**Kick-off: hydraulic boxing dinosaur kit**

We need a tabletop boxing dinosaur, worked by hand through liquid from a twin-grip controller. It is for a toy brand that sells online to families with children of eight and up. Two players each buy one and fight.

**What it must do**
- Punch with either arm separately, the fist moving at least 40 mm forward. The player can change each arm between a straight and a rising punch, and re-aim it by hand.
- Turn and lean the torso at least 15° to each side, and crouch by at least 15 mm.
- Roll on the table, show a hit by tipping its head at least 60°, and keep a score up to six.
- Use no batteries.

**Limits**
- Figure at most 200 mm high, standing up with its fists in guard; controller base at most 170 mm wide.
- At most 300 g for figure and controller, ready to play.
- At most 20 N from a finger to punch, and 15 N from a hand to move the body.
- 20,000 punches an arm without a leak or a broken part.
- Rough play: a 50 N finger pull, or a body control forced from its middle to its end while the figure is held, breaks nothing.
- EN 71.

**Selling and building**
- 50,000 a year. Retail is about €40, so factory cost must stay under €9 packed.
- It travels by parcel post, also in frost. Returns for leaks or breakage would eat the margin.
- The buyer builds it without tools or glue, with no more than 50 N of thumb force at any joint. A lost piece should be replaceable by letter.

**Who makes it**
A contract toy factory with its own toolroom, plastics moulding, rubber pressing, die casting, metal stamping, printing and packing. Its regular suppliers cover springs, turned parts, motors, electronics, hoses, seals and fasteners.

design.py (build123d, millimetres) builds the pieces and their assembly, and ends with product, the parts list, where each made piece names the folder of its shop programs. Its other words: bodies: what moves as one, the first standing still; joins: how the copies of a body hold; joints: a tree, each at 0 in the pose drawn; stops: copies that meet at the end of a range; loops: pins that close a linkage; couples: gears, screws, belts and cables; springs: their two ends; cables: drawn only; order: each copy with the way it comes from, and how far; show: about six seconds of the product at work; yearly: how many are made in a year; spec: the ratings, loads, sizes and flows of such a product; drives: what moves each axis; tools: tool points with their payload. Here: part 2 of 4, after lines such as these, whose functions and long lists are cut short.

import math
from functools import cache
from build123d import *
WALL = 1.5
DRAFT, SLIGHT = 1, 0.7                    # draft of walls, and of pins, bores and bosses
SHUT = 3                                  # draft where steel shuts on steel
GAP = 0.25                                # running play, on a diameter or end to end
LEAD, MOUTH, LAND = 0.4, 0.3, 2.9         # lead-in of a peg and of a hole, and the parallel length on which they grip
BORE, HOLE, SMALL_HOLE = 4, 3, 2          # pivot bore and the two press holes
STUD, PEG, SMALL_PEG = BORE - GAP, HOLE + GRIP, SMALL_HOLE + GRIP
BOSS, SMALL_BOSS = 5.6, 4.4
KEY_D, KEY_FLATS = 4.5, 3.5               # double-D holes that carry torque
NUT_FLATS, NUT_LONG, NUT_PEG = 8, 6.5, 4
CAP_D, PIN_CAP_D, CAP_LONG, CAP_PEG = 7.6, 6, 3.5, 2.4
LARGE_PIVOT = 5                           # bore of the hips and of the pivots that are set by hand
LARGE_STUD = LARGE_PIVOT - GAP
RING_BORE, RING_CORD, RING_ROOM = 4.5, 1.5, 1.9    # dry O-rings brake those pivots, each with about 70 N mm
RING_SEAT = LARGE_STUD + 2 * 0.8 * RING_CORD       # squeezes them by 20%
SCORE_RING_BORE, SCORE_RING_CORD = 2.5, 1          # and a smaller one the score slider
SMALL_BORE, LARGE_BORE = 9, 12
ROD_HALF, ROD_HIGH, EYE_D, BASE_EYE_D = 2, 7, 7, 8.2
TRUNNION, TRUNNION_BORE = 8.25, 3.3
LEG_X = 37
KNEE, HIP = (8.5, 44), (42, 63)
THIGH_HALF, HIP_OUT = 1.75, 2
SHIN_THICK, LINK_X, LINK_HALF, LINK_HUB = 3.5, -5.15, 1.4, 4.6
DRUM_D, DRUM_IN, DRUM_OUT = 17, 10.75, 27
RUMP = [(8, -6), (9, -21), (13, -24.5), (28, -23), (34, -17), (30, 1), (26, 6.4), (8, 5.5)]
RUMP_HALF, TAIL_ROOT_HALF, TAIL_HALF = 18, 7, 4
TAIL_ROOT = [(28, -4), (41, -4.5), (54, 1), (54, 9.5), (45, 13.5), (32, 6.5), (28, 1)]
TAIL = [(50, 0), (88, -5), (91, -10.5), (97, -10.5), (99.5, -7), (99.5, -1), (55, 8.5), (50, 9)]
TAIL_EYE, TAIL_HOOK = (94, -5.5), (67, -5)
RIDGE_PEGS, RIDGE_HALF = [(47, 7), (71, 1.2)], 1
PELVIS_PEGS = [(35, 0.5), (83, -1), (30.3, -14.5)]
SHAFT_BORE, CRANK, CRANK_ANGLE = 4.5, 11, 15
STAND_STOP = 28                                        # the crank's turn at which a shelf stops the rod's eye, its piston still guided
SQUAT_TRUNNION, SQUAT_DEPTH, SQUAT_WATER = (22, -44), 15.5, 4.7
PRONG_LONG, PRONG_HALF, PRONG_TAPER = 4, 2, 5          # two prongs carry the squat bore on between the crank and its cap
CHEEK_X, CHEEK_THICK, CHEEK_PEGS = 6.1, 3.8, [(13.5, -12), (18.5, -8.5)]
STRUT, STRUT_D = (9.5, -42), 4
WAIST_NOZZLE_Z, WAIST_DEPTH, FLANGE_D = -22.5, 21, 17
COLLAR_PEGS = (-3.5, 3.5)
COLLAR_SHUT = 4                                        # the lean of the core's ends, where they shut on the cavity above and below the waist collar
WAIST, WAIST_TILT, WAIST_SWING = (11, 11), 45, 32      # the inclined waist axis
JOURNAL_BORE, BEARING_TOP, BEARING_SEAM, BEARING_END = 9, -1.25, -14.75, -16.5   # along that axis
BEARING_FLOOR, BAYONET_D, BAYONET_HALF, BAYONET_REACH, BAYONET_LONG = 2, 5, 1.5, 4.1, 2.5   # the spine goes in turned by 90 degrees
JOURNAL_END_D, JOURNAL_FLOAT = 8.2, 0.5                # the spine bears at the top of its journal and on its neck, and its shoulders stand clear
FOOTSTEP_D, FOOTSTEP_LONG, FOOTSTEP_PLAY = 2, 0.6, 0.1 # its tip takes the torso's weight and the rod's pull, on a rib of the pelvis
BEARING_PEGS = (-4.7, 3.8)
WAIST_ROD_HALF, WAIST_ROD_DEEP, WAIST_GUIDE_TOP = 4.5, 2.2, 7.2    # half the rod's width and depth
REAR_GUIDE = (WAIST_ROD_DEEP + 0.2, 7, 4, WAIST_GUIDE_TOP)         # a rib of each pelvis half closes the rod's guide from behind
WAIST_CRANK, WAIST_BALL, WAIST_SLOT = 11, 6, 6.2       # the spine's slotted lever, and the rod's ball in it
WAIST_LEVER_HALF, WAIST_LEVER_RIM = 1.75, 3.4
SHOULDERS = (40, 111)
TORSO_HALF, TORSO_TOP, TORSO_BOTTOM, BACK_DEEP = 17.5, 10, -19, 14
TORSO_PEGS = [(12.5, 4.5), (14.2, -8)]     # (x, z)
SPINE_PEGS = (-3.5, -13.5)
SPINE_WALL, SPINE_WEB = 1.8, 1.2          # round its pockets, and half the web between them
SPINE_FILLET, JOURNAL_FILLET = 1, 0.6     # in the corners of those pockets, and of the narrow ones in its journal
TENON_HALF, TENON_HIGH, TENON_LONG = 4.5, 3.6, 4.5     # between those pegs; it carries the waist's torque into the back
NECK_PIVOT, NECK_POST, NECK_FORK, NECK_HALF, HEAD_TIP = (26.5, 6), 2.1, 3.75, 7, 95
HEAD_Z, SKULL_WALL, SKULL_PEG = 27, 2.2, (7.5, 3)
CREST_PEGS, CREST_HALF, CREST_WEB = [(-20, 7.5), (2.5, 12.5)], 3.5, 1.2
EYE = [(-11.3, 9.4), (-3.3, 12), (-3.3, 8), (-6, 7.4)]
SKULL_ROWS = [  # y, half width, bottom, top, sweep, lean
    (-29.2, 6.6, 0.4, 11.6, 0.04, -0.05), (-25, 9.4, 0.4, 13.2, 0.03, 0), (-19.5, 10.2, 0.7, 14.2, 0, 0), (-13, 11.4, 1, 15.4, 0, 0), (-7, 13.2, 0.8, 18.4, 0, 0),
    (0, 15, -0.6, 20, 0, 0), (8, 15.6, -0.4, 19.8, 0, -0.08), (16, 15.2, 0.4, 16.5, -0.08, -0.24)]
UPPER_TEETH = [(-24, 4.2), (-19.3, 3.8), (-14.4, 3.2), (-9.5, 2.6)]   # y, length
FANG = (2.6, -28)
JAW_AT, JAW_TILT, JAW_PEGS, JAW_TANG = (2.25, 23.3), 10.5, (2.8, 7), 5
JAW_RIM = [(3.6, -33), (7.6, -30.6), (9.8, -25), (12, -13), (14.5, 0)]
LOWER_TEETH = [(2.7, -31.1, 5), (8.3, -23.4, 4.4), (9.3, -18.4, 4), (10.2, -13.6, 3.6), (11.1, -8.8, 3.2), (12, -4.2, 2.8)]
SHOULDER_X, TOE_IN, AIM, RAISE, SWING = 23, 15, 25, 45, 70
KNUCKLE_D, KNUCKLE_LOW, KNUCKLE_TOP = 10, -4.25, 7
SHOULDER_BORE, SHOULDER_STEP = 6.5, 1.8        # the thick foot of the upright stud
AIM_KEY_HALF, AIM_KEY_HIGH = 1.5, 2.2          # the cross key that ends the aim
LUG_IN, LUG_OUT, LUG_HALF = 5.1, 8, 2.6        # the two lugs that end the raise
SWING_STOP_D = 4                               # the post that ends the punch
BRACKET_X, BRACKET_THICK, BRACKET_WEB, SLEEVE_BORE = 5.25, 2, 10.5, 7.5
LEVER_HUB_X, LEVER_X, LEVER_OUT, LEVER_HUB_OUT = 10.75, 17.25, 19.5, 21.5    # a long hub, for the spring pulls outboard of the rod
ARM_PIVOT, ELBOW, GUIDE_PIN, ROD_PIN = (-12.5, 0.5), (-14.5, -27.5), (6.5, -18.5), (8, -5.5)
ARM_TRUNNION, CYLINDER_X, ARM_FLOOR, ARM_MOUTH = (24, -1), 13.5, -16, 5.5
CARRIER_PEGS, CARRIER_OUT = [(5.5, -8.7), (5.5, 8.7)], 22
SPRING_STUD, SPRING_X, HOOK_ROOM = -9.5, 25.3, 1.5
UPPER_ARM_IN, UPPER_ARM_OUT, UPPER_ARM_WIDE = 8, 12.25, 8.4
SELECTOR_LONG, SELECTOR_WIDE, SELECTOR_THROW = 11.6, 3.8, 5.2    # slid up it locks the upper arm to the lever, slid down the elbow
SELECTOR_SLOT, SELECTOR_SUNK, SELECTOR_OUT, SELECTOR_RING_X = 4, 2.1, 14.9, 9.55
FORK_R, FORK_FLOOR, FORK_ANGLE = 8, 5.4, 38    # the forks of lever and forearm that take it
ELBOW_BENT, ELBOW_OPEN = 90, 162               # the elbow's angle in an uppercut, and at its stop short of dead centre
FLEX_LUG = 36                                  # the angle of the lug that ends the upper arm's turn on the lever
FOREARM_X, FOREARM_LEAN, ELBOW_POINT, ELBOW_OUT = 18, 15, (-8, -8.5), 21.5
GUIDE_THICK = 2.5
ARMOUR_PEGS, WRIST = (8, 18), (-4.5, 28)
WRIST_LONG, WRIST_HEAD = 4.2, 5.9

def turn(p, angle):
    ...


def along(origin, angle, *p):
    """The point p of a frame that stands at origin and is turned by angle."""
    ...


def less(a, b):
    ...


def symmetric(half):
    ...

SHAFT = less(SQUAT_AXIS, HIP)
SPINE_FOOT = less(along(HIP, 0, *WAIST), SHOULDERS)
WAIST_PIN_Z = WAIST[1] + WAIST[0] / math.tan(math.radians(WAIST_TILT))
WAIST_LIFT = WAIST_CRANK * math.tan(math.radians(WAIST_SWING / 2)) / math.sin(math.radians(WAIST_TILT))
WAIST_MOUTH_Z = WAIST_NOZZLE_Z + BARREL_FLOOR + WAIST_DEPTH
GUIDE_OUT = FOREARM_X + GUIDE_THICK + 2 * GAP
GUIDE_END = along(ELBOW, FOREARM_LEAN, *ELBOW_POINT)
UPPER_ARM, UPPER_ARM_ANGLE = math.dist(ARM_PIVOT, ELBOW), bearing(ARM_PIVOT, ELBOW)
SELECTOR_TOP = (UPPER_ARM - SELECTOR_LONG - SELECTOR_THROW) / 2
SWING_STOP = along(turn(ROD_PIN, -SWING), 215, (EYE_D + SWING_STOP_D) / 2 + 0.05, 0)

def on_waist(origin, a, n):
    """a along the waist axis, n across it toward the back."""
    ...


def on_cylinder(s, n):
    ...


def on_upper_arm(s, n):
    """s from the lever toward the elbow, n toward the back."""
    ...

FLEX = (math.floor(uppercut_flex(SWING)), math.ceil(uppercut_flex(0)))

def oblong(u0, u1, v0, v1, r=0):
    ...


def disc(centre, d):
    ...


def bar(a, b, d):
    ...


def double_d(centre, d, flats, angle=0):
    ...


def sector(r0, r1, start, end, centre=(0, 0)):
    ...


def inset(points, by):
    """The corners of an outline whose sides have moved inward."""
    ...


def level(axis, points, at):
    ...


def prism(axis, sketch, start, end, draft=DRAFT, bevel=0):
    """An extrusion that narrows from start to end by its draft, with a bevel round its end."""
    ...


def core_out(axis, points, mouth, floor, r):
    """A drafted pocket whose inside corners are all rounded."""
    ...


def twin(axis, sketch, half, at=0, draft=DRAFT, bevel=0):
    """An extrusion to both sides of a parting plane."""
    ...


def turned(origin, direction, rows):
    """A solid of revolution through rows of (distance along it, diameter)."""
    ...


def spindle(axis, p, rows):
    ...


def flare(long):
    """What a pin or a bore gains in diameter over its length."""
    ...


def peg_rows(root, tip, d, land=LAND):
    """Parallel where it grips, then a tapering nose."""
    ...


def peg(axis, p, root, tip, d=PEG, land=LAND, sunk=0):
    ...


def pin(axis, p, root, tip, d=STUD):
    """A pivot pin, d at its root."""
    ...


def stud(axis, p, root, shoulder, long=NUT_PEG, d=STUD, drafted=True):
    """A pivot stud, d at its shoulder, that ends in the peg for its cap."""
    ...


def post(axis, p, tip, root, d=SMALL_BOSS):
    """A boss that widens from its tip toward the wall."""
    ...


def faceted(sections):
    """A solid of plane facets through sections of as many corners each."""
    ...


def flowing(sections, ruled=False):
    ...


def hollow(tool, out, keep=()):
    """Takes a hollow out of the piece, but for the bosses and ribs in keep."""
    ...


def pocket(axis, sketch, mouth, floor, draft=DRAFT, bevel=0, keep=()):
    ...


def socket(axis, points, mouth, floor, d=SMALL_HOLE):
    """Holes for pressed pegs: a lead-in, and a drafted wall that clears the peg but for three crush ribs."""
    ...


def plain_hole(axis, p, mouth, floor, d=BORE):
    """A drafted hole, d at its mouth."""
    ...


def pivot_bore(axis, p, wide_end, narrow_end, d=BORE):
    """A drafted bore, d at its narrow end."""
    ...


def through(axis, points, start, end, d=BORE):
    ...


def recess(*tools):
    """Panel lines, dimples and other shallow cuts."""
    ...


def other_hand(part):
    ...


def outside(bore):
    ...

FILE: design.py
# ---------------------------------------------------------------- pelvis
def pelvis_half(pegged):
    bearing_pegs = [on_waist(WAIST, BEARING_SEAM, n) for n in BEARING_PEGS]
    collar_pegs = [(0, z) for z in COLLAR_PEGS]
    ledge, cheek_out = WAIST_MOUTH_Z - WALL, CHEEK_X + CHEEK_THICK
    hook_y, hook_z = TAIL_HOOK
    seat = BEARING_END - GAP - BAYONET_LONG - FOOTSTEP_LONG - FOOTSTEP_PLAY
    stop_y, stop_z = along(along(SHAFT, CRANK_ANGLE + STAND_STOP, CRANK, 0), 0, 0, EYE_D / 2)
    step_front, step_rear = (on_waist(WAIST, seat, side * (FOOTSTEP_D / 2 + 0.4)) for side in (-1, 1))
    footstep = prism("x", [step_front, step_rear, (step_rear[0], stop_z + 1), (step_front[0], stop_z + 1)], 0, RUMP_HALF, -SLIGHT)
    guide = [prism("x", oblong(*REAR_GUIDE), 0, DRUM_OUT, -SLIGHT), prism("x", oblong(0, *REAR_GUIDE[1:]), DRUM_IN, DRUM_OUT, -SLIGHT)]
    with BuildPart() as p:
        add([prism("x", RUMP, 0, RUMP_HALF, bevel=1.5), prism("x", disc((0, 0), DRUM_D), 0, DRUM_OUT, bevel=0.8), prism("x", oblong(0, 12, -6, 4.5), 0, RUMP_HALF - 2)])
        add([prism("x", TAIL_ROOT, 0, TAIL_ROOT_HALF, bevel=1.5), prism("x", TAIL, 0, TAIL_HALF, bevel=0.6), prism("x", disc(SHAFT, 8.4), 0, DRUM_OUT, SLIGHT)])
        add(prism("x", oblong(hook_y - 2, hook_y + 2, hook_z - 3.6, 0), 0, TAIL_HALF - 0.1, bevel=0.6))
        joints = [post("x", at, 0, RUMP_HALF) for at in PELVIS_PEGS] + [post("x", at, RIDGE_HALF, RUMP_HALF) for at in RIDGE_PEGS]
        pocket("x", [(-12, -12), (3.1, -12), (3.1, ledge - 0.45), (12, ledge - 0.45), on_waist(WAIST, BEARING_END - 0.7, 1), on_waist(WAIST, BEARING_END - 0.7, 11), (31, 20), (-12, 20)], 0, DRUM_IN, SHUT, keep=guide[:1])
        saddles = [prism("x", oblong(2.7, 9, low, high), 0, DRUM_OUT, -SLIGHT) for low, high in ((ledge - 1.8, ledge - 0.15), (-8, -4.6))]
        pocket("x", disc((0, 0), DRUM_D - 2 * WALL), 0, DRUM_OUT - 2.2, keep=[*saddles, *guide, prism("x", bar((0, -9), (0, 9), 2.6), DRUM_IN, DRUM_OUT, -SLIGHT), *[post("x", at, DRUM_IN, DRUM_OUT) for at in collar_pegs]])
        pocket("x", inset(RUMP, WALL), 0, RUMP_HALF - WALL, bevel=1, keep=[joints[2], footstep, post("x", SHAFT, cheek_out + GAP, RUMP_HALF, 7.8),
               *[post("x", at, cheek_out, RUMP_HALF) for at in CHEEK_PEGS], *[post("x", at, DRUM_IN, RUMP_HALF, BOSS) for at in bearing_pegs],
               prism("x", oblong(stop_y - 0.6, 34, stop_z, stop_z + 2.4), 0, RUMP_HALF, -SLIGHT), prism("x", oblong(CHEEK_PEGS[1][0] - 0.5, stop_y, stop_z, stop_z + 3.6), DRUM_IN, RUMP_HALF, -SLIGHT),
               prism("x", oblong(CHEEK_PEGS[1][0], stop_y, stop_z, stop_z + 2.4), cheek_out, RUMP_HALF, -SLIGHT)])
        pocket("x", oblong(10, 29, -27, -20), 0, cheek_out + GAP, SHUT, keep=joints[2:3])
        pocket("x", oblong(27, 35, -27, -18.5), 0, PRONG_HALF + 1, SHUT)   # clears the squat barrel's rear prong
        pocket("x", [(31.8, -2.5), (40.6, -3), (52.5, 2), (52.5, 8.5), (45, 11.8), (33, 5.3), (31.8, 3)], 0, TAIL_ROOT_HALF - WALL, bevel=1, keep=[joints[0], joints[3]])
        pocket("x", [(52, 1.4), (79, -2.2), (79, 1.8), (55, 6.9), (52, 7.1)], 0, TAIL_HALF - WALL, keep=joints[4:])
        pocket("x", [(88.5, -3), (92, -9), (96.2, -9), (98, -6.5), (98, -2.2), (88.5, -0.3)], 0, TAIL_HALF - WALL)
        pocket("x", oblong(hook_y - 4, hook_y + 4, hook_z - 2.2, hook_z + 2.3), 0, TAIL_HALF - WALL, SHUT)
        for y0, y1 in ((44, 52), (64, 76)):
            pocket("x", oblong(y0 - GAP, y1 + GAP, 1.5 if y0 > 60 else 8, 15), 0, RIDGE_HALF, SHUT)
        hollow(spindle("z", (0, 0), [(-9.5, outside(LARGE_BORE) + 0.1), (ledge + 1, outside(LARGE_BORE) + 0.1)]) & Solid.make_box(10, 10, 20, Plane((0, 0, -12))), (-1, 0, 0))
        through("x", [TAIL_EYE], 0, TAIL_HALF, 5.4)
        pivot_bore("x", SHAFT, 0, DRUM_OUT, SHAFT_BORE)
        socket("x", collar_pegs, DRUM_IN, DRUM_OUT - 6)
        socket("x", bearing_pegs, DRUM_IN, DRUM_IN + 4.3, HOLE)
        add([stud("x", (0, 0), DRUM_OUT - 1, LEG_X + HIP_OUT + GAP, d=LARGE_STUD), *[peg("x", at, cheek_out, CHEEK_X - LEAD) for at in CHEEK_PEGS]])
        if pegged:
            add([peg("x", at, 0, -2.8, SMALL_PEG) for at in PELVIS_PEGS] + [peg("x", at, RIDGE_HALF, -2.8, SMALL_PEG, 3.4) for at in RIDGE_PEGS])
        else:
            socket("x", PELVIS_PEGS + RIDGE_PEGS, 0, 3)
    return p.part


def make_left_pelvis():
    return pelvis_half(True)


def make_right_pelvis():
    return other_hand(pelvis_half(False))


def make_tail_ridge():
    with BuildPart() as p:
        add(twin("x", [(64, 6.7), (64.5, 8.7), (103, 1.8), (103, -1.6), (99.5, -0.9)], 3, bevel=0.5) + twin("x", [(44, 14.1), (44.5, 20.5), (47, 21.5), (53.5, 11.5), (53, 10.1)], 2, bevel=0.5))
        add(twin("x", [(44, 4.5), (52.5, 2.4), (76, -1.5), (76, 5.4), (64, 7.5), (64, 4.7), (52, 6.8), (52, 12), (44, 15)], RIDGE_HALF, draft=0))
        socket("x", RIDGE_PEGS, RIDGE_HALF, -RIDGE_HALF)
    return p.part


def make_waist_collar():
    """The front half of the waist barrel's seat, with the guide for its rod."""
    seat, outer, ledge = outside(LARGE_BORE) + 0.1, 24, WAIST_MOUTH_Z - WALL
    room, half = outer - 2 * WALL - 2.2, DRUM_IN - 0.15
    with BuildPart() as p:
        add(spindle("z", (0, 0), [(-5.7, seat), (-5.5, outer - 1.6), (-4.5, outer), (1.6, outer), (1.9, outer - 0.8), (2.7, outer - 0.8), (3, outer - 0.2), (6, outer - 1.4), (10, outer - 4.4), (10.2, seat)]))
        add(prism("y", oblong(-half, half, -8, 14), 0, -14), mode=Mode.INTERSECT)
        front = prism("y", oblong(-15, 15, -6.5, 11), 0, -15, COLLAR_SHUT)
        hollow(spindle("z", (0, 0), [(-7, seat), (-4, seat), (-3.9, room), (ledge - WALL, room), (ledge - WALL + 0.1, seat), (ledge, seat), (ledge, FLANGE_D + 0.2), (WAIST_MOUTH_Z + 0.1, FLANGE_D + 0.2),
                                     (WAIST_MOUTH_Z + 0.15, seat), (4.5, seat), (4.7, 1)]) & front, (0, 1, 0))
        hollow(spindle("z", (0, 0), [(WAIST_GUIDE_TOP, 1), (WAIST_GUIDE_TOP + 0.2, seat + 2.4), (11, seat + 1), (12, seat + 1)]) & front, (0, 1, 0))
        pocket("y", oblong(-1.7, 1.7, -7.4, -2.6), 0, -seat / 2 - 0.9, SHUT)   # keys the barrel's front rib
        pocket("y", oblong(-WAIST_ROD_HALF - GAP / 2, WAIST_ROD_HALF + GAP / 2, 3.5, WAIST_GUIDE_TOP + 1), 0, -WAIST_ROD_DEEP - GAP / 2, 0)
        recess(prism("y", symmetric([(3.5, WAIST_GUIDE_TOP + 0.1), (6.5, 10), (7, 13)]), -13, -2, SHUT))
        for side in (1, -1):
            add([spindle("x", (0, z), [(side * (room / 2 + 0.1), SMALL_BOSS), (side * DRUM_IN, SMALL_BOSS)]) for z in COLLAR_PEGS])
            add([peg("x", (0, z), side * DRUM_IN, side * (DRUM_IN + 4), SMALL_PEG) for z in COLLAR_PEGS])
    return p.part


def make_waist_bearing():
    """The red wedge on the rump; z is the waist axis."""
    def plan(z, half, front, rear, by=0.0):
        return level("z", inset(symmetric([(half, front), (half, rear - 2.5), (half - 3.5, rear)]), by), z)

    with BuildPart() as p:
        add(faceted([plan(BEARING_END, DRUM_IN - 0.1, -6.4, 9.8), plan(BEARING_SEAM, DRUM_IN, -6.5, 10), plan(-11, DRUM_IN - 0.2, -6.4, 9.8), plan(BEARING_TOP, 7, -5.8, 6)]))
        hollow(faceted([plan(BEARING_END, DRUM_IN, -6.5, 10, WALL), plan(-11.3, DRUM_IN - 0.2, -6.4, 9.8, WALL), plan(-5, 8.5, -6.2, 7.5, WALL)]), (0, 0, -1),
               keep=[post("z", (0, 0), BEARING_END, 0, JOURNAL_BORE + 2.6)])
        hollow(spindle("z", (0, 0), [(BEARING_END + BEARING_FLOOR, JOURNAL_BORE), (BEARING_TOP, JOURNAL_BORE + 0.25)]), (0, 0, 1))
        through("z", [(0, 0)], BEARING_END, BEARING_TOP, BAYONET_D + GAP)
        recess(prism("z", double_d((0, 0), JOURNAL_BORE - 0.05, 2 * BAYONET_HALF + GAP), BEARING_END, BEARING_END + BEARING_FLOOR, 0))   # lets the spine's lugs through
        add([peg("x", (n, BEARING_SEAM), side * DRUM_IN, side * (DRUM_IN + 4), sunk=1) for n in BEARING_PEGS for side in (1, -1)])
    return p.part


SHAFT_END = LEG_X + LINK_X + LINK_HUB + 0.05


def make_squat_shaft():
    """Keyed to both rear links; the squat cylinder pushes on its crank."""
    key_from = LEG_X + LINK_X - LINK_HUB
    with BuildPart() as p:
        add(spindle("x", (0, 0), [(-key_from, SHAFT_BORE - GAP), (key_from, SHAFT_BORE - GAP)]))
        add(twin("z", oblong(ROD_HALF + GAP, CHEEK_X - 0.6, -2.6, CRANK + 2.4), 2.4, draft=0) + [stud("x", (CRANK, 0), ROD_HALF + 1, -ROD_HALF - GAP, CAP_PEG, drafted=False)])
        for side in (1, -1):
            add([prism("x", double_d((0, 0), SHAFT_BORE - GAP, KEY_FLATS - 0.1), side * key_from, side * SHAFT_END, 0), peg("x", (0, 0), side * SHAFT_END, side * (SHAFT_END + NUT_PEG))])
    return p.part


def make_squat_cradle():
    """One of the two cheeks in which the squat barrel hangs. Under a hand that presses the figure down they land on the table before the piston bottoms."""
    half = CHEEK_THICK / 2
    with BuildPart() as p:
        for sketch in (bar(*CHEEK_PEGS, 5.4), bar(CHEEK_PEGS[0], (14, -26), 5.2), disc(SHAFT, 6.7), [(14, -10), (21, -8.5), (22, -22), (15.5, -31), (13, -28)], bar((14, -26), STRUT, 4.6), bar((12, -33.5), SQUAT_TRUNNION, 5), bar(SQUAT_TRUNNION, less(SQUAT_TRUNNION, (0, 1.5)), 8.4)):
            add(prism("x", sketch, -half, half, 0))
        socket("x", CHEEK_PEGS, half, -half, HOLE)
        socket("x", [STRUT], half, -half)
        through("x", [SHAFT], -half, half, SHAFT_BORE + 0.3)
        through("x", [SQUAT_TRUNNION], -half, half, TRUNNION_BORE)
    return p.part


def make_cradle_strut():
    """Ties the two cheeks, so that they can't spread off the barrel's trunnions."""
    with BuildPart() as p:
        add(spindle("x", (0, 0), [(-CHEEK_X, STRUT_D), (CHEEK_X, STRUT_D)]))
        add([peg("x", (0, 0), side * CHEEK_X, side * (CHEEK_X + CHEEK_THICK), SMALL_PEG, CHEEK_THICK) for side in (1, -1)])
    return p.part


# ---------------------------------------------------------------- torso
def make_spine():
    """Waist journal, slotted lever, backbone and the head's pivot in one."""
    def box(a0, a1, n0, n1):
        return [on_waist(SPINE_FOOT, a, n) for a, n in ((a0, n0), (a1, n0), (a1, n1), (a0, n1))]

    def corners(*points):
        return [on_waist(SPINE_FOOT, *at) for at in points]

    low, high, neck_y = BEARING_TOP + JOURNAL_FLOAT, 3.5, NECK_PIVOT[0]
    axis, throat = (0, *turn((0, 1), WAIST_TILT)), less(along(HIP, 0, 0, WAIST_PIN_Z), SHOULDERS)
    slot = [along(throat, 0, side * (WAIST_LIFT + 0.6), 0) for side in (-1, 1)]
    hump = [(BACK_DEEP, -17), (BACK_DEEP, 0.5), (neck_y + NECK_FORK, 0.5), (neck_y + NECK_FORK, -9), (25, -17)]
    journal_end, shoulder, tenon_z = BEARING_END + BEARING_FLOOR + JOURNAL_FLOAT, BEARING_END - GAP, sum(SPINE_PEGS) / 2
    neck_end = shoulder - BAYONET_LONG
    with BuildPart() as p:
        add(twin("x", [*corners((low, 0), (low, 16)), (25, -15), (17, -15), *corners((high + 2, 13), (high - 0.1, 9.6), (high - 0.1, 0))], 4.4, draft=SLIGHT))
        add(twin("x", hump, 6.5, bevel=0.5) + twin("x", bar((neck_y, -1), NECK_PIVOT, 2 * NECK_FORK - 0.1), NECK_POST, draft=0) + twin("x", box(low, high, -4.8, 4.8), 4.8))
        add(turned((0, *SPINE_FOOT), axis, [(low + 1, JOURNAL_BORE - 0.05), (BEARING_TOP - 2, JOURNAL_BORE - 0.05), (journal_end + LEAD, JOURNAL_END_D), (journal_end, JOURNAL_END_D - 2 * LEAD),
                                            (journal_end, BAYONET_D), (neck_end, BAYONET_D), (neck_end, FOOTSTEP_D + FOOTSTEP_LONG), (neck_end - FOOTSTEP_LONG, FOOTSTEP_D)]))
        add(twin("x", box(neck_end, shoulder, -BAYONET_REACH, BAYONET_REACH), BAYONET_HALF, draft=0))
        for side in (1, -1):
            recess(core_out("x", inset(hump, SPINE_WALL), side * 6.5, side * SPINE_WEB, SPINE_FILLET),
                   core_out("x", [(20, -24), (23.1, -25.2), (23.1, -17.4), (19.2, -17.4)], side * 4.5, side * SPINE_WEB, SPINE_FILLET))
            recess(*[core_out("x", box(journal_end + 1.9, low - 0.6, n - 0.7, n + 0.7), side * 4.7, side * SPINE_WEB, JOURNAL_FILLET) for n in (-1.9, 1.9)])
        # the lever: a shelf and a slotted plate, which bear the waist cylinder's blocked 96 N at under 30 MPa
        pocket("x", corners((high, -3.6), (15, -11.5), (27.5, -11.5), (27.5, 11.3), (7.5, 11.3), (high, 9.6)), 0, -WAIST_CRANK, SHUT)
        add(faceted([level("x", box(low + 0.1, high + 0.1, -2.9, 9.3), 0), level("x", box(low + 0.3, high + 0.9, 0, 9), -WAIST_CRANK - WAIST_LEVER_HALF)]))
        for sketch in (bar(*slot, WAIST_SLOT + 2 * WAIST_LEVER_RIM), corners((1, 0.2), (1, 8.8), (11, 8.8), (11, -2))):
            add(twin("x", sketch, WAIST_LEVER_HALF, -WAIST_CRANK, 0))
        recess(*twin("x", bar(*slot, WAIST_SLOT), WAIST_LEVER_HALF, -WAIST_CRANK, 0))
        recess(*[prism("x", bar(*slot, WAIST_SLOT + 1.6), side * WAIST_LEVER_HALF - WAIST_CRANK, side * 0.8 - WAIST_CRANK, 45) for side in (1, -1)])
        add([pin("x", NECK_PIVOT, side * NECK_POST, side * NECK_HALF) for side in (1, -1)] + [peg("y", (0, z), BACK_DEEP, BACK_DEEP - 5.5, sunk=1) for z in SPINE_PEGS])
        add(twin("x", oblong(BACK_DEEP - TENON_LONG, BACK_DEEP + 1, tenon_z - TENON_HIGH / 2, tenon_z + TENON_HIGH / 2), TENON_HALF, draft=SLIGHT))
    return p.part


TORSO = symmetric([(TORSO_HALF - 1.5, TORSO_BOTTOM), (TORSO_HALF, -11), (TORSO_HALF, 5), (TORSO_HALF - 4, TORSO_TOP)])
TORSO_BOSSES = [(side * x, z) for x, z in TORSO_PEGS for side in (1, -1)]


def make_back():
    lug_top, lug_half, tenon_z = KNUCKLE_LOW - GAP, KNUCKLE_D / 2 - 0.1, sum(SPINE_PEGS) / 2

    def mortise(by):
        return oblong(-TENON_HALF - by, TENON_HALF + by, tenon_z - TENON_HIGH / 2 - by, tenon_z + TENON_HIGH / 2 + by)

    with BuildPart() as p:
        add(prism("y", TORSO, 0, BACK_DEEP, bevel=2))
        bosses = [post("y", at, 0, BACK_DEEP, BOSS) for at in TORSO_BOSSES] + [post("y", (0, z), BACK_DEEP - 6, BACK_DEEP, BOSS) for z in SPINE_PEGS]
        pocket("y", inset(TORSO, WALL), 0, BACK_DEEP - WALL, bevel=1.2, keep=[*bosses, prism("y", mortise(WALL), BACK_DEEP - 6, BACK_DEEP, -SLIGHT)])
        pocket("y", oblong(-14.4, 14.4, TORSO_BOTTOM - 2, TORSO_BOTTOM + 4), 0, BACK_DEEP - 3, SHUT, keep=bosses)
        socket("y", TORSO_BOSSES, 0, BACK_DEEP - 3, HOLE)
        socket("y", [(0, z) for z in SPINE_PEGS], BACK_DEEP, BACK_DEEP - 6, HOLE)
        pocket("y", mortise(0.08), BACK_DEEP, BACK_DEEP - TENON_LONG - 0.2, SLIGHT)
        for side in (1, -1):
            x = side * SHOULDER_X
            lug = [(side * (TORSO_HALF + 0.1), lug_top), (x + side * 5, lug_top), (x + side * 5, lug_top - 2.8), (side * (TORSO_HALF + 0.1), lug_top - 5.6)]
            rounded = prism("z", bar((0, 0), (x, 0), 2 * lug_half), lug_top - 6, lug_top + 1, 0)
            add([half & rounded for half in twin("y", lug, lug_half + 0.1, draft=SLIGHT)])
            add(prism("y", oblong(side * (TORSO_HALF - 1), side * (TORSO_HALF + 1), lug_top - 5.4, lug_top - 0.1), 0, 8))
            add([spindle("z", (x, 0), [(lug_top - 1, SHOULDER_BORE - GAP), (SHOULDER_STEP - 0.8, SHOULDER_BORE - GAP), (SHOULDER_STEP - 0.05, LARGE_STUD)]),
                 stud("z", (x, 0), 0, KNUCKLE_TOP + GAP, CAP_LONG, LARGE_STUD, drafted=False)])
            add(twin("y", oblong(x - AIM_KEY_HALF, x + AIM_KEY_HALF, lug_top - 1, lug_top + AIM_KEY_HIGH), lug_half - 0.3, draft=SLIGHT))
    return p.part


def make_chest():
    def section(y, half, low, high, by=0.0):
        return level("y", inset(symmetric([(half - 1.5, low), (half, low + 7), (half, high - 4.5), (half - 4, high)]), by), y)

    rows = [(-11, TORSO_HALF - 0.3, TORSO_BOTTOM + 0.3, TORSO_TOP - 0.3), (-15.5, 16, TORSO_BOTTOM + 0.6, 7), (-18, 13.5, TORSO_BOTTOM + 2, -2)]
    with BuildPart() as p:
        add(faceted([level("y", TORSO, 0), *[section(*row) for row in rows]]))
        add(prism("y", symmetric([(4.2, TORSO_BOTTOM + 1), (5.2, -3)]), -16.5, -19.6, bevel=0.9))
        for side in (1, -1):
            add(prism("y", [(side * x, z) for x, z in ((6.4, -3), (14.6, -3.4), (14.4, -10.5), (6.2, -12.5))], -16, -19.2, bevel=0.9))
            add(faceted([[(side * x, -16.4 + 0.1 * x + 0.28 * z - out, z) for x, z in inset([(4, -2.6), (13.6, -2.6), (13, 6.6), (7, 6.6)], out / 2.5)] for out in (0, 2.6)]))
            add([prism("y", oblong(side * 6.4, side * 12, z, z + 1.3), -16.5, -18.7) for z in (-16.8, -14.6)])
        hollow(faceted([level("y", inset(TORSO, WALL), 0), *[section(y + 0.6 * (k + 1), *rest, WALL) for k, (y, *rest) in enumerate(rows)]]), (0, 1, 0), keep=[post("y", at, 0, -18, BOSS) for at in TORSO_BOSSES])
        pocket("y", oblong(-14.4, 14.4, TORSO_BOTTOM - 2, TORSO_BOTTOM + 4), 0, -10, SHUT)
        add([peg("y", at, 0, 4.5) for at in TORSO_BOSSES])
    return p.part


# ---------------------------------------------------------------- head
def neck_half(pegged):
    jaw_pegs = [along(JAW_AT, JAW_TILT, y, 0) for y in JAW_PEGS]
    stop = [along(NECK_PIVOT, HEAD_TIP, NECK_FORK, -t) for t in (0, 5.2, 7.5)]   # this edge meets the spine when the head is back
    seat, joint = TORSO_TOP - 0.1, [(14, 14), (22.5, 14.2)]
    with BuildPart() as p:
        add([prism("x", [stop[1], (28.5, 15.5), (18.5, 20.5), (9, 20), (7, seat), (15, seat), (16, 3.5), (23, 1.8), (28, 4)], 0, NECK_HALF, bevel=0.8), prism("x", disc(NECK_PIVOT, 9), 0, NECK_HALF + 0.6)])
        add([prism("x", [(2.8, 15.5), (2.4, 26), (14, 26.4), (18, 24.5), (19, 21), (12, 16.5)], 0, 11.5, bevel=0.8), prism("x", disc((10.5, 21.5), 7.5), 0, 14, bevel=0.8)])
        add([prism("x", [(y - 4, z - 1.6), (y - 2.6, z + 2.4), (y + 1.2, z + 0.9), (y + 1.4, z - 3.4)], 0, NECK_HALF + 0.5, bevel=0.5) for y, z in ((23, 18.4), (28, 15.6))])
        add(prism("x", [(3.5, 25), (4.5, 33), (11, 33), (13.4, 25)], 0, NECK_HALF))
        pocket("x", [(17.3, -1), (34, -1), stop[2], stop[0], along(NECK_PIVOT, 0, 0, NECK_FORK + 0.6), (27, 14.4), (18, 19), (15.6, 21.4), (10.5, 21), (9, 11.4), (16.8, 11.4)], 0, NECK_FORK, SHUT, keep=[post("x", at, 0, 8) for at in joint])
        pocket("x", disc(NECK_PIVOT, 2 * NECK_FORK + 0.6), 0, NECK_FORK)
        add(post("x", NECK_PIVOT, NECK_POST + GAP / 2, NECK_FORK, 6.4))
        pocket("x", [(0, 19.6), (13.2, 20.4), (16.4, 21.4), (16, 23.6), (12.2, 24.6), (11.4, 26.9), (9.6, 27.4), (9.3, 31.5), (6, 31.5), (5.7, 27.5), (0, 27.5)], 0, JAW_TANG, SHUT)
        pocket("x", [(4.4, 17.3), (4.4, 20.6), (12.6, 21.6), (12.6, 23.6), (15.6, 23.2), (16.4, 21.4), (11.2, 18.1)], 0, 9.8)
        plain_hole("x", NECK_PIVOT, NECK_POST, NECK_HALF + 1)
        socket("x", jaw_pegs, JAW_TANG, 10)
        add(peg("x", along(SKULL_PEG, 0, 0, HEAD_Z), NECK_HALF, NECK_HALF + 4, sunk=1))
        if pegged:
            add([peg("x", at, 0, -3.2, SMALL_PEG) for at in joint])
        else:
            socket("x", joint, 0, 4.5)
    return p.part


def make_left_neck():
    return neck_half(True)


def make_right_neck():
    return other_hand(neck_half(False))


def skull_side(y):
    """The half width of the skull at y."""
    a, b = next((a, b) for a, b in zip(SKULL_ROWS, SKULL_ROWS[1:]) if y <= b[0])
    return a[1] + (b[1] - a[1]) * (y - a[0]) / (b[0] - a[0])


def relief(points, height, edge):
    """A raised plate (height above zero) or a sunk one on the side of the skull, with sloping edges."""
    slope = (skull_side(max(y for y, z in points)) - skull_side(min(y for y, z in points))) / (max(y for y, z in points) - min(y for y, z in points))
    def layer(corners, out):
        return [(skull_side(points[0][0]) + slope * (y - points[0][0]) - 0.06 * (z - 2) + out, y, z) for y, z in corners]
    return faceted([layer(points, -1.4 if height > 0 else 0.7), layer(inset(points, edge), height)])


@cache
def make_left_skull():
    def edge(y):
        return 3.1 + 0.045 * y   # the bevel between top and side

    def section(y, half, low, top, sweep, lean):
        points = [(-1, low - 0.5), (half - 1, low), (half, low + 2), (half - 0.5, top - 1 - 1.4 * edge(y)), (half - 0.5 - edge(y), top - 0.9), (-1, top + 0.1)]
        return [(x, y + sweep * x + lean * z, z) for x, z in points]

    def room(y, half, low, top, sweep, lean):
        side = half - SKULL_WALL
        points = [(0, -7), (side, -6.4), (side, low + 2), (side - 0.4, top - 1.9 - 1.4 * edge(y)), (side + 0.6 - edge(y), top - 2.7), (0, top - 1.8)]
        return [(x, y + sweep * x + lean * z, z) for x, z in points]

    def tooth(x, y, long, d):
        return spindle("z", (x, y), [(1.6, d), (0.3, d), (0.5 - long / 2, 0.8 * d), (0.5 - long, 1.4)])

    nose, rear, (fang_x, fang_y) = SKULL_ROWS[0], SKULL_ROWS[-1], FANG
    with BuildPart() as p:
        add(flowing([section(*row) for row in SKULL_ROWS]))
        split(bisect_by=Plane.YZ, keep=Keep.TOP)
        add([relief([(-15.5, 1.8), (-16.5, 4.6), (-11.5, 7.2), (-2, 5.8), (-2, 1.8)], 0.8, 1.3), relief([(-13, 11.4), (-8, 15), (-2.2, 15.6), (-1.6, 13)], 0.4, 0.9)])
        add(faceted([level("x", [(-11.5, 13), (-6, 19.6), (5, 20.5), (12, 16.5), (12, 13)], CREST_HALF), level("x", [(-11, 13.2), (-5.5, 19.3), (4.8, 20.1), (11.8, 16.2), (11.8, 13.2)], 9.2),
                     level("x", [(-5, 13.8), (-3, 15.4), (4, 16), (9, 14.8), (9, 13.4)], 14.8)]))
        add(faceted([level("x", [(nose[0] - out, 0.7), (nose[0] - out - 0.5, 10.3), (nose[0] + 1, 10.7), (nose[0] + 1, 0.7)], x) for x, out in ((0, 0.55), (3, 0.4), (3.5, -0.2))]))
        add([tooth(skull_side(y) - SKULL_WALL + 0.3, y, long, 3.1) for y, long in UPPER_TEETH])
        recess(relief([(-24.4, 5), (-24.4, 9.6), (-21.2, 10), (-21.4, 5.4)], -0.9, 0.7), relief([(-20, 6), (-19.8, 10.2), (-13.6, 11), (-12.6, 8), (-17, 5.4)], -0.6, 0.9),
               relief([(-1.8, 12.2), (1.4, 11.8), (3, 8.6), (1.8, 5.4), (-1.4, 6), (-0.4, 8.8)], -0.8, 0.8), relief([(2.6, 12.6), (5.8, 12), (7.2, 8), (5.4, 3), (1, 2.8), (4, 8.4)], -0.6, 0.6))
        bosses = [post("x", SKULL_PEG, NECK_HALF, 16, BOSS), *[post("x", at, CREST_WEB, 16, BOSS) for at in CREST_PEGS]]
        hollow(faceted([room(nose[0] + 2.2, 7.4, *nose[2:]), *[room(*row) for row in SKULL_ROWS[1:-1]], room(rear[0] - 1.8, *rear[1:])]), (-1, 0, 0), keep=bosses)
        pocket("x", [(-13.2, 11), (-5, 15.4), (5, 16.2), (9, 14.8), (15, 14.8), (15, 23), (-13.2, 23)], 0, CREST_HALF + 0.1, SHUT, keep=bosses)
        pocket("x", oblong(fang_y - 3, fang_y + 3, -6, 0.5), 0, fang_x, SHUT)
        add(spindle("z", FANG, [(1, 2.2), (-1, 2.2), (-3.8, 1.1)]))
        recess(prism("x", inset(EYE, -0.5), 16, 8, 2))
        socket("x", [SKULL_PEG], NECK_HALF, 12.5, HOLE)
        socket("x", CREST_PEGS[:1], CREST_WEB, 7.5, HOLE)
        socket("x", CREST_PEGS[1:], CREST_WEB, 11.5, HOLE)
    return p.part


def make_right_skull():
    return other_hand(make_left_skull())


def make_crest():
    """The plates on top of the head; its web carries the two eyes and the pegs for the halves of the skull."""
    with BuildPart() as p:
        add(twin("x", [(-13, 13), (-13, 16.2), (-10, 19.8), (-5.5, 22.2), (-3, 20.6), (1.5, 25), (3.2, 25), (9.5, 20.2), (9.5, 17.2), (3, 20.4), (-3, 17), (-6, 18)], CREST_HALF, bevel=0.7))
        add(twin("x", [(9, 17.4), (11.5, 20.2), (15.6, 19.4), (17, 16.4), (13, 15.4)], CREST_HALF - 0.6, bevel=0.7))
        add(twin("x", [(-23, 5), (-3, 5.5), (6, 10), (8.8, 15.4), (10.5, 18.5), (3, 22), (-5, 19), (-12.5, 14), (-13.6, 11.6), (-23, 10)], CREST_WEB, draft=0))
        add(twin("x", EYE, 11, draft=SLIGHT))
        add([peg("x", at, side * CREST_WEB, side * (CREST_WEB + 4)) for at in CREST_PEGS for side in (1, -1)])
    return p.part


def make_jaw():
    def plan(by, front, rear):
        return [(x, y, front + (rear - front) * (1 - y / JAW_RIM[0][1])) for x, y in inset(symmetric(JAW_RIM), by)]

    with BuildPart() as p:
        add(faceted([plan(0, 0, 0), plan(0.15, -1, -1), plan(0.5, -1.2, -1.2), plan(0.8, -4.4, -6.6), plan(2.2, -6, -8.4)]))
        add([prism("z", oblong(-JAW_TANG, JAW_TANG, -1, JAW_PEGS[1] + 2), 0, end, 0) for end in (1.4, -1.6)])
        recess(prism("x", [(-24, -7), (-21, -6.1), (-11, -6.8), (-8, -8.4), (-8, -10), (-24, -10)], -15, 15, 0))
        hollow(faceted([plan(3.4, 0, 0), plan(3.5, -3.2, -5.4), plan(4, -4.2, -6.6)]), (0, 0, 1))
        add([spindle("z", (side * x, y), [(0, 3.1), (0.5 * long, 2.4), (long, 0.95)]) for x, y, long in LOWER_TEETH for side in (1, -1)])
        add([peg("x", (y, 0), side * JAW_TANG, side * (JAW_TANG + 3.6), SMALL_PEG, sunk=1) for y in JAW_PEGS for side in (1, -1)])
    return p.part

# ---------------------------------------------------------------- arms
def make_knuckle():
    """Turns on the shoulder's upright stud to aim the arm, and carries the stud on which the arm is raised."""
    seat, face, rings_end, end = KNUCKLE_TOP - 2 * RING_ROOM, BRACKET_X - GAP, BRACKET_X + 2 * RING_ROOM, LEVER_HUB_OUT + GAP
    notch = [turn((1, -AIM_KEY_HALF), -AIM), turn((5, -AIM_KEY_HALF), -AIM), (5.8, 0), turn((5, AIM_KEY_HALF), AIM), turn((1, AIM_KEY_HALF), AIM)]
    with BuildPart() as p:
        add([prism("z", disc((0, 0), KNUCKLE_D - 0.1), 0, KNUCKLE_TOP, SLIGHT, 0.2), prism("z", disc((0, 0), KNUCKLE_D - 0.1), 0, KNUCKLE_LOW)])
        add(twin("z", oblong(2.2, face, -LUG_OUT, LUG_OUT), LUG_HALF, draft=0))
        recess(*[prism("z", disc(turn((KNUCKLE_D / 2 + 1, 0), a), 2.8), KNUCKLE_TOP, 2.8) for a in range(0, 360, 45)])
        recess(*[prism("z", [turn(corner, a) for corner in notch], KNUCKLE_LOW, KNUCKLE_LOW + AIM_KEY_HIGH, 0) for a in (90, -90)])
        add(spindle("x", (0, 0), [(face - 1, LARGE_STUD), (rings_end, LARGE_STUD), (end, LARGE_STUD - flare(end - rings_end)), *peg_rows(end, end + NUT_PEG, PEG)]))
        for side in (1, -1):
            add(twin("z", oblong(face, BRACKET_X + BRACKET_THICK, side * LUG_IN, side * LUG_OUT), LUG_HALF, draft=0))
        hollow(spindle("z", (0, 0), [(KNUCKLE_LOW, SHOULDER_BORE + flare(SHOULDER_STEP - KNUCKLE_LOW)), (SHOULDER_STEP - 0.5, SHOULDER_BORE), (SHOULDER_STEP + 0.25, LARGE_PIVOT)]), (0, 0, -1))
        hollow(spindle("z", (0, 0), [(SHOULDER_STEP + 0.25, LARGE_PIVOT), (seat, LARGE_PIVOT), (seat, RING_SEAT - 0.04), (KNUCKLE_TOP - 0.2, RING_SEAT + 0.04), (KNUCKLE_TOP, RING_SEAT + 0.3)]), (0, 0, 1))
    return p.part


@cache
def make_left_arm_bracket():
    """Two rings on the knuckle's stud keep it where it is raised to. Its post stops the rod's eye at the end of the punch."""
    face, lug = BRACKET_X + BRACKET_THICK, [(LUG_IN - 0.2, -LUG_HALF), (LUG_OUT + 1, -LUG_HALF), (LUG_OUT + 1, LUG_HALF), (LUG_IN - 0.2, LUG_HALF)]
    pegs, boss = [on_cylinder(*at) for at in CARRIER_PEGS], BRACKET_X - 1.5
    with BuildPart() as p:
        for sketch in ([(0, 0), (7, 3), (13, 5), (23, 6.5), (39, 11.7), (44, 9), (44, 3), (29, -7), (22, -13), (14, -19), (5, -21), (0, -15), (-3, -6.6), (-5.5, -3)], disc((0, 0), 9.9), disc(GUIDE_PIN, 9), bar(SWING_STOP, (0, -11), 5.4)):
            add(prism("x", sketch, BRACKET_X, face, 0))
        add([spindle("x", at, [(boss, 6.2), (face, 6.4)]) for at in pegs])
        add(prism("x", [(9.5, -8), (9.5, 3.4), (13, 4.6), (23, 5.9), (39, 11.1), (43.4, 8.7), (43.4, 3.3), (28.6, -6.5), (22, -11)], BRACKET_X, boss + 0.1))   # stiffens its tail
        add(prism("x", [(2, -3.5), (2, 3.5), (11.2, 4.2), (11.8, 0.2), (6, -1)], face, BRACKET_WEB))   # bridges the slot, and carries the couple of spring and rod to the hub
        recess(*[prism("x", sketch, BRACKET_X, face, 0) for sketch in (sector(LUG_IN - 0.2, LUG_OUT + 0.9, 0, 180 + RAISE), lug, [turn(corner, 180 + RAISE) for corner in lug])])   # its ends are the stops
        for sketch in (sector(LUG_IN - 0.2, LUG_OUT + 0.9, 0, 72), lug):   # clears the lug's end under the bridge
            pocket("x", sketch, BRACKET_X, face + GAP, 0)
        add([spindle("x", (0, 0), [(face, 9.6), (LEVER_HUB_X - GAP, 9.4)]), pin("x", (0, 0), LEVER_HUB_X - GAP, LEVER_HUB_OUT, SLEEVE_BORE - GAP), stud("x", GUIDE_PIN, face, GUIDE_OUT)])
        add(pin("x", SWING_STOP, face, CYLINDER_X + ROD_HALF, SWING_STOP_D + flare(CYLINDER_X - face)))
        seat = BRACKET_X + 2 * RING_ROOM
        hollow(spindle("x", (0, 0), [(BRACKET_X, RING_SEAT + 0.4), (BRACKET_X + MOUTH, RING_SEAT + 0.04), (seat, RING_SEAT - 0.04), (seat, LARGE_PIVOT),
                                     (LEVER_HUB_OUT, LARGE_PIVOT - flare(LEVER_HUB_OUT - seat))]), (-1, 0, 0))
        pivot_bore("x", ARM_TRUNNION, boss, face, TRUNNION_BORE)
        socket("x", pegs, face, boss, HOLE)
    return p.part


def make_right_arm_bracket():
    return other_hand(make_left_arm_bracket())


def hook_stud(at, root):
    """Takes a ring of the spring between its shoulder and a cap."""
    add([prism("x", disc(at, PIN_CAP_D - 0.1), root - 0.5, SPRING_X - HOOK_ROOM / 2), stud("x", at, SPRING_X - HOOK_ROOM, SPRING_X + HOOK_ROOM / 2, CAP_PEG, LARGE_STUD)])


@cache
def make_left_carrier():
    """The hood over the arm cylinder's mouth: the outer trunnion's bearing and the spring's anchor; y along the cylinder."""
    root = BRACKET_X + BRACKET_THICK
    with BuildPart() as p:
        add([prism("x", oblong(0.5, 10, -10.3, 10.3), root, CARRIER_OUT - 0.4, bevel=4.2), prism("x", oblong(SPRING_STUD - 3.5, 9, -5, 5), root, CARRIER_OUT, bevel=0.6)])
        pocket("x", oblong(SPRING_STUD - 6, 12.5, -7, 7), root, 2 * CYLINDER_X - root, SHUT, 2.2)
        through("x", [(0, 0)], root, CARRIER_OUT, TRUNNION_BORE)
        recess(*[prism("x", oblong(3, 7.5, side * 7.7, side * 9), CARRIER_OUT, 16.5) for side in (1, -1)])
        add([peg("x", at, root, root - 3.5) for at in CARRIER_PEGS])
        hook_stud((SPRING_STUD, 0), CARRIER_OUT)
    return p.part


def make_right_carrier():
    return other_hand(make_left_carrier())


@cache
def make_left_shoulder_lever():
    """The upper arm hangs on its front pivot; the fork below that takes the selector for a straight punch."""
    fork_in, down, boss = UPPER_ARM_OUT + GAP, UPPER_ARM_ANGLE, 7.8
    beyond = down + FORK_ANGLE + FLEX[1] + FLEX_LUG - FLEX[0]
    with BuildPart() as p:
        add(prism("x", [(-16.3, -1.5), (-15, 4), (-11.5, 6.5), (-2, 5.4), (5, 3), (11.4, -3.6), (11.2, -6.2), (8.6, -8.9), (3, -11.2), (-6.8, -10.6), (-9, -5.5)], LEVER_X, LEVER_OUT, bevel=0.5))
        add([prism("x", disc(ARM_PIVOT, boss), LEVER_X, end) for end in (LEVER_OUT, fork_in)])
        add([prism("x", sketch, LEVER_X, fork_in, SLIGHT) for sketch in (sector(3, FORK_R, down - FORK_ANGLE, down + FORK_ANGLE, ARM_PIVOT), sector(3, 5.6, beyond, beyond + 40, ARM_PIVOT))])
        pocket("x", sector(boss / 2 + 0.7, FORK_R + 1, down - FORK_ANGLE - 10, down + 5, ARM_PIVOT), LEVER_X, SELECTOR_OUT + 0.1, SHUT)   # clears the folded forearm
        pocket("x", [on_upper_arm(s, n) for n, s in symmetric([(SELECTOR_SLOT / 2, FORK_FLOOR), (SELECTOR_SLOT / 2, FORK_R + 1)])], fork_in, SELECTOR_OUT + GAP, 0)
        add([prism("x", disc((0, 0), 10.2), LEVER_X, LEVER_HUB_X), prism("x", disc((0, 0), 9.4), LEVER_X, LEVER_HUB_OUT)])
        add([pin("x", ROD_PIN, CYLINDER_X + ROD_HALF + GAP, CYLINDER_X - ROD_HALF - 0.5), prism("x", disc(ROD_PIN, 5.2), LEVER_X, CYLINDER_X + ROD_HALF + GAP)])
        hook_stud(ROD_PIN, LEVER_OUT)
        plain_hole("x", (0, 0), LEVER_HUB_X, LEVER_HUB_OUT, SLEEVE_BORE)
        pivot_bore("x", ARM_PIVOT, fork_in, LEVER_OUT, LARGE_PIVOT)
    return p.part


def make_right_shoulder_lever():
    return other_hand(make_left_shoulder_lever())


@cache
def make_left_upper_arm():
    """The selector slides in its outer face. One lug ends its turn on the lever, the other stops the elbow short of dead centre."""
    lug_from, straight = UPPER_ARM_ANGLE + FORK_ANGLE + FLEX[1], UPPER_ARM_ANGLE + 180 + ELBOW_OPEN - ELBOW_BENT + FORK_ANGLE
    knob, half = SELECTOR_TOP + SELECTOR_LONG / 2, SELECTOR_SLOT / 2
    with BuildPart() as p:
        add([prism("x", bar(ARM_PIVOT, ELBOW, UPPER_ARM_WIDE), UPPER_ARM_OUT, UPPER_ARM_IN), prism("x", disc(ELBOW, 10.6), UPPER_ARM_OUT, UPPER_ARM_IN)])
        add([prism("x", sector(3, 6.5, lug_from, lug_from + FLEX_LUG, ARM_PIVOT), UPPER_ARM_OUT, UPPER_ARM_IN + 1),
             prism("x", sector(4.15, 6.5, lug_from, lug_from + FLEX_LUG, ARM_PIVOT), UPPER_ARM_OUT, SELECTOR_OUT, 0),
             prism("x", sector(3.75, 5.3, straight, straight + 70, ELBOW), UPPER_ARM_OUT, SELECTOR_OUT, 0)])
        recess(prism("x", bar(on_upper_arm(7, 0), ELBOW, SELECTOR_SLOT + 0.2), UPPER_ARM_IN, UPPER_ARM_IN + 0.8), prism("x", disc(ELBOW, 7.6), UPPER_ARM_IN, UPPER_ARM_OUT - 3.2))
        pocket("x", [on_upper_arm(s, n) for n, s in symmetric([(half, SELECTOR_TOP), (half, UPPER_ARM - SELECTOR_TOP)])], UPPER_ARM_OUT, UPPER_ARM_OUT - SELECTOR_SUNK, 0)
        pocket("x", bar(on_upper_arm(knob - 0.4, 0), on_upper_arm(knob + SELECTOR_THROW + 0.4, 0), SELECTOR_SLOT), UPPER_ARM_OUT - SELECTOR_SUNK, UPPER_ARM_IN + 0.8, 0)
        plain_hole("x", ARM_PIVOT, UPPER_ARM_IN, UPPER_ARM_OUT - 2.2, BORE)
        add([stud("x", ARM_PIVOT, UPPER_ARM_OUT, LEVER_OUT + GAP, d=LARGE_STUD), stud("x", ELBOW, UPPER_ARM_OUT, ELBOW_OUT + GAP)])
    return p.part


def make_right_upper_arm():
    return other_hand(make_left_upper_arm())


def make_punch_selector():
    """A bolt from its middle, y toward the elbow. Its stud passes through the upper arm, with a ring that brakes it and a cap for a knob."""
    half, wide, knob = SELECTOR_LONG / 2, SELECTOR_WIDE / 2, UPPER_ARM_IN - GAP
    groove = [(SELECTOR_RING_X + side * 0.65, d) for side, d in ((1, STUD), (1, SCORE_RING_BORE), (-1, SCORE_RING_BORE), (-1, STUD))]
    with BuildPart() as p:
        add(twin("z", oblong(UPPER_ARM_OUT - SELECTOR_SUNK + 0.2, SELECTOR_OUT, -half, half), wide, draft=0))
        add(twin("z", oblong(UPPER_ARM_OUT, UPPER_ARM_OUT + WALL, SELECTOR_THROW / 2 - half + 0.2, half - SELECTOR_THROW / 2 - 0.2), wide + 1.1, draft=0))
        add(spindle("x", (0, 0), [(UPPER_ARM_OUT, STUD), *groove, (knob, STUD), *peg_rows(knob, knob - CAP_PEG, PEG)]))
    return p.part


@cache
def make_left_guide_link():
    """From the point of the elbow along +y to its long hub; it is cranked a little to pass the elbow."""
    top, half = (math.dist(GUIDE_END, GUIDE_PIN), 0), GUIDE_THICK / 2
    long, hub_in = top[0], BRACKET_X + BRACKET_THICK + GAP - (GUIDE_OUT + FOREARM_X) / 2
    with BuildPart() as p:
        for sketch in ([(0, -1.6), (10.5, -2.4), (long - 9, -2.4), (long, -1.8), (long, 1.8), (long - 9, 0.8), (10.5, 0.8), (0, 1.6)], disc((0, 0), 7), disc(top, 7.6)):
            add(prism("x", sketch, -half, half, 0))
        add(prism("x", disc(top, 7.6), -half, hub_in))
        recess(*[prism("x", bar((11, -0.8), (long - 9, -0.8), 1.2), side * half, side * 0.55, 0) for side in (1, -1)])
        through("x", [(0, 0)], -half, half)
        pivot_bore("x", top, hub_in, half)
    return p.part


def make_right_guide_link():
    return other_hand(make_left_guide_link())


FOREARM_FRONT, ARMOUR_SEAM = -7.5, 4.5   # the face on which the armour's bosses stand, and the armour's rear edge


@cache
def make_left_forearm():
    """From the elbow: z runs to the wrist, x from the middle of the forearm. The fork behind the elbow takes the selector for an uppercut."""
    (wrist_y, wrist_z), fork_in, notch = WRIST, UPPER_ARM_OUT + GAP - FOREARM_X, 90 - ELBOW_BENT
    with BuildPart() as p:
        add(twin("x", [(FOREARM_FRONT, 2), (FOREARM_FRONT, wrist_z - GAP), (1.5, wrist_z - GAP), (3, 22), (3.5, 2), (0, -1)], 1.7, draft=0))
        add([prism("x", [(3.3, 5.5), (2.6, 21), (1.2, 26), (2.8, 26), (4.4, 21.5), (5.2, 5.5)], 0, end) for end in (5.6, SELECTOR_OUT + 2 * GAP - FOREARM_X)])
        add([prism("x", disc((0, 0), 7), 0, end, SLIGHT) for end in (ELBOW_OUT - FOREARM_X, fork_in)])
        add([prism("x", [along(ELBOW_POINT, 0, -1.2, 1.5), (FOREARM_FRONT, -3), (FOREARM_FRONT, 4), (0, 2), (1.5, -1.5), along(ELBOW_POINT, 0, 2, -2)], 0, -2.8, 0), prism("x", disc(ELBOW_POINT, 7.6), 0, -4)])
        add([prism("x", sector(2.5, FORK_R, notch - FORK_ANGLE, notch + FORK_ANGLE), 0, fork_in, SLIGHT), prism("x", disc((-3, 13), 5.4), 0, -2.6, bevel=0.4)])
        pocket("x", [turn((s, n), notch) for n, s in symmetric([(SELECTOR_SLOT / 2, FORK_FLOOR), (SELECTOR_SLOT / 2, FORK_R + 1)])], fork_in, SELECTOR_OUT + GAP - FOREARM_X, 0)
        pivot_bore("x", (0, 0), fork_in, ELBOW_OUT - FOREARM_X)
        plain_hole("x", ELBOW_POINT, -4, -1.2, HOLE)
        add([stud("x", ELBOW_POINT, 0, GUIDE_THICK + 2 * GAP, CAP_PEG), *[peg("y", (0, z), FOREARM_FRONT, FOREARM_FRONT - 3.4, sunk=1) for z in ARMOUR_PEGS]])
        add(spindle("z", (0, wrist_y), [(wrist_z - 2, LARGE_STUD), (wrist_z + WRIST_LONG + GAP, LARGE_STUD), (wrist_z + WRIST_LONG + GAP, WRIST_HEAD), (wrist_z + WRIST_LONG + 1.2, WRIST_HEAD), (wrist_z + WRIST_LONG + 1.8, LARGE_STUD)]))
    return p.part


def make_right_forearm():
    return other_hand(make_left_forearm())


@cache
def make_left_armour():
    def section(z, half, front, by=0.0):
        return [(x, y, z) for x, y in symmetric([(half - by, 4.5), (half - 0.3 - by, front + 4 + by / 2), (half - 3.6 - by / 2, front + by)])]

    def leaning(points, slope):
        return [(x, y, z + slope * (y - 4.5)) for x, y, z in points]

    rows = [(-5.6, 6.2, -10.2), (1, 7.4, -12.4), (10, 7.8, -14), (20, 7.8, -14), (WRIST[1] - GAP, 7.6, -13)]
    pegs = [(0, z) for z in ARMOUR_PEGS]
    with BuildPart() as p:
        add(faceted([leaning(section(*rows[0]), -0.03), *[section(*row) for row in rows[1:-1]], leaning(section(*rows[-1]), 0.055)]))
        add(faceted([[(x - 0.02 * (4.5 - y), y, z) for y, z in points] for x, points in ((6.6, [(4.5, 3), (-6.5, 2), (-8.5, 11), (-6.5, 22), (-1.5, 27), (4.5, 26.5)]), (9, [(4.5, 4), (-4.6, 3.4), (-6.4, 11), (-4.8, 20.6), (-0.6, 25), (4.5, 25)]))]))
        add([spindle("y", (0, z), [(-12.8, 6), (-14.3, 5.4), (-15, 3.6)]) for z in (ARMOUR_PEGS[0] - 1, ARMOUR_PEGS[1] - 1)])
        hollow(faceted([leaning(section(-8, 5.8, -9.4, WALL), -0.06), *[section(*row, WALL) for row in rows[1:-1]], leaning(section(*rows[-1], WALL), 0.055)]), (0, 1, 0), keep=[post("y", at, FOREARM_FRONT, -15, BOSS) for at in pegs])
        hollow(prism("x", [(4.5, -8), (-12, -7), (-11, -4.2), (-6.1, -3.4), (-5.6, 3.2), (-3.4, 5), (4.5, 5.4)], -10, 10, 0), (0, 1, 0))
        hollow(prism("x", [(4.5, 4), (-4.4, 4.4), (-5, 13), (1.2, 19.5), (3.7, 26.6), (4.5, 28.6)], -10, 0, 0), (0, 1, 0), keep=[post("y", at, FOREARM_FRONT, -15, BOSS) for at in pegs])
        hollow(prism("x", [(4.5, 20.5), (2.2, 23), (1.6, 29), (4.5, 29.5)], 0, 10, 0), (0, 1, 0))
        socket("y", pegs, FOREARM_FRONT, -12, HOLE)
    return p.part


def make_right_armour():
    return other_hand(make_left_armour())
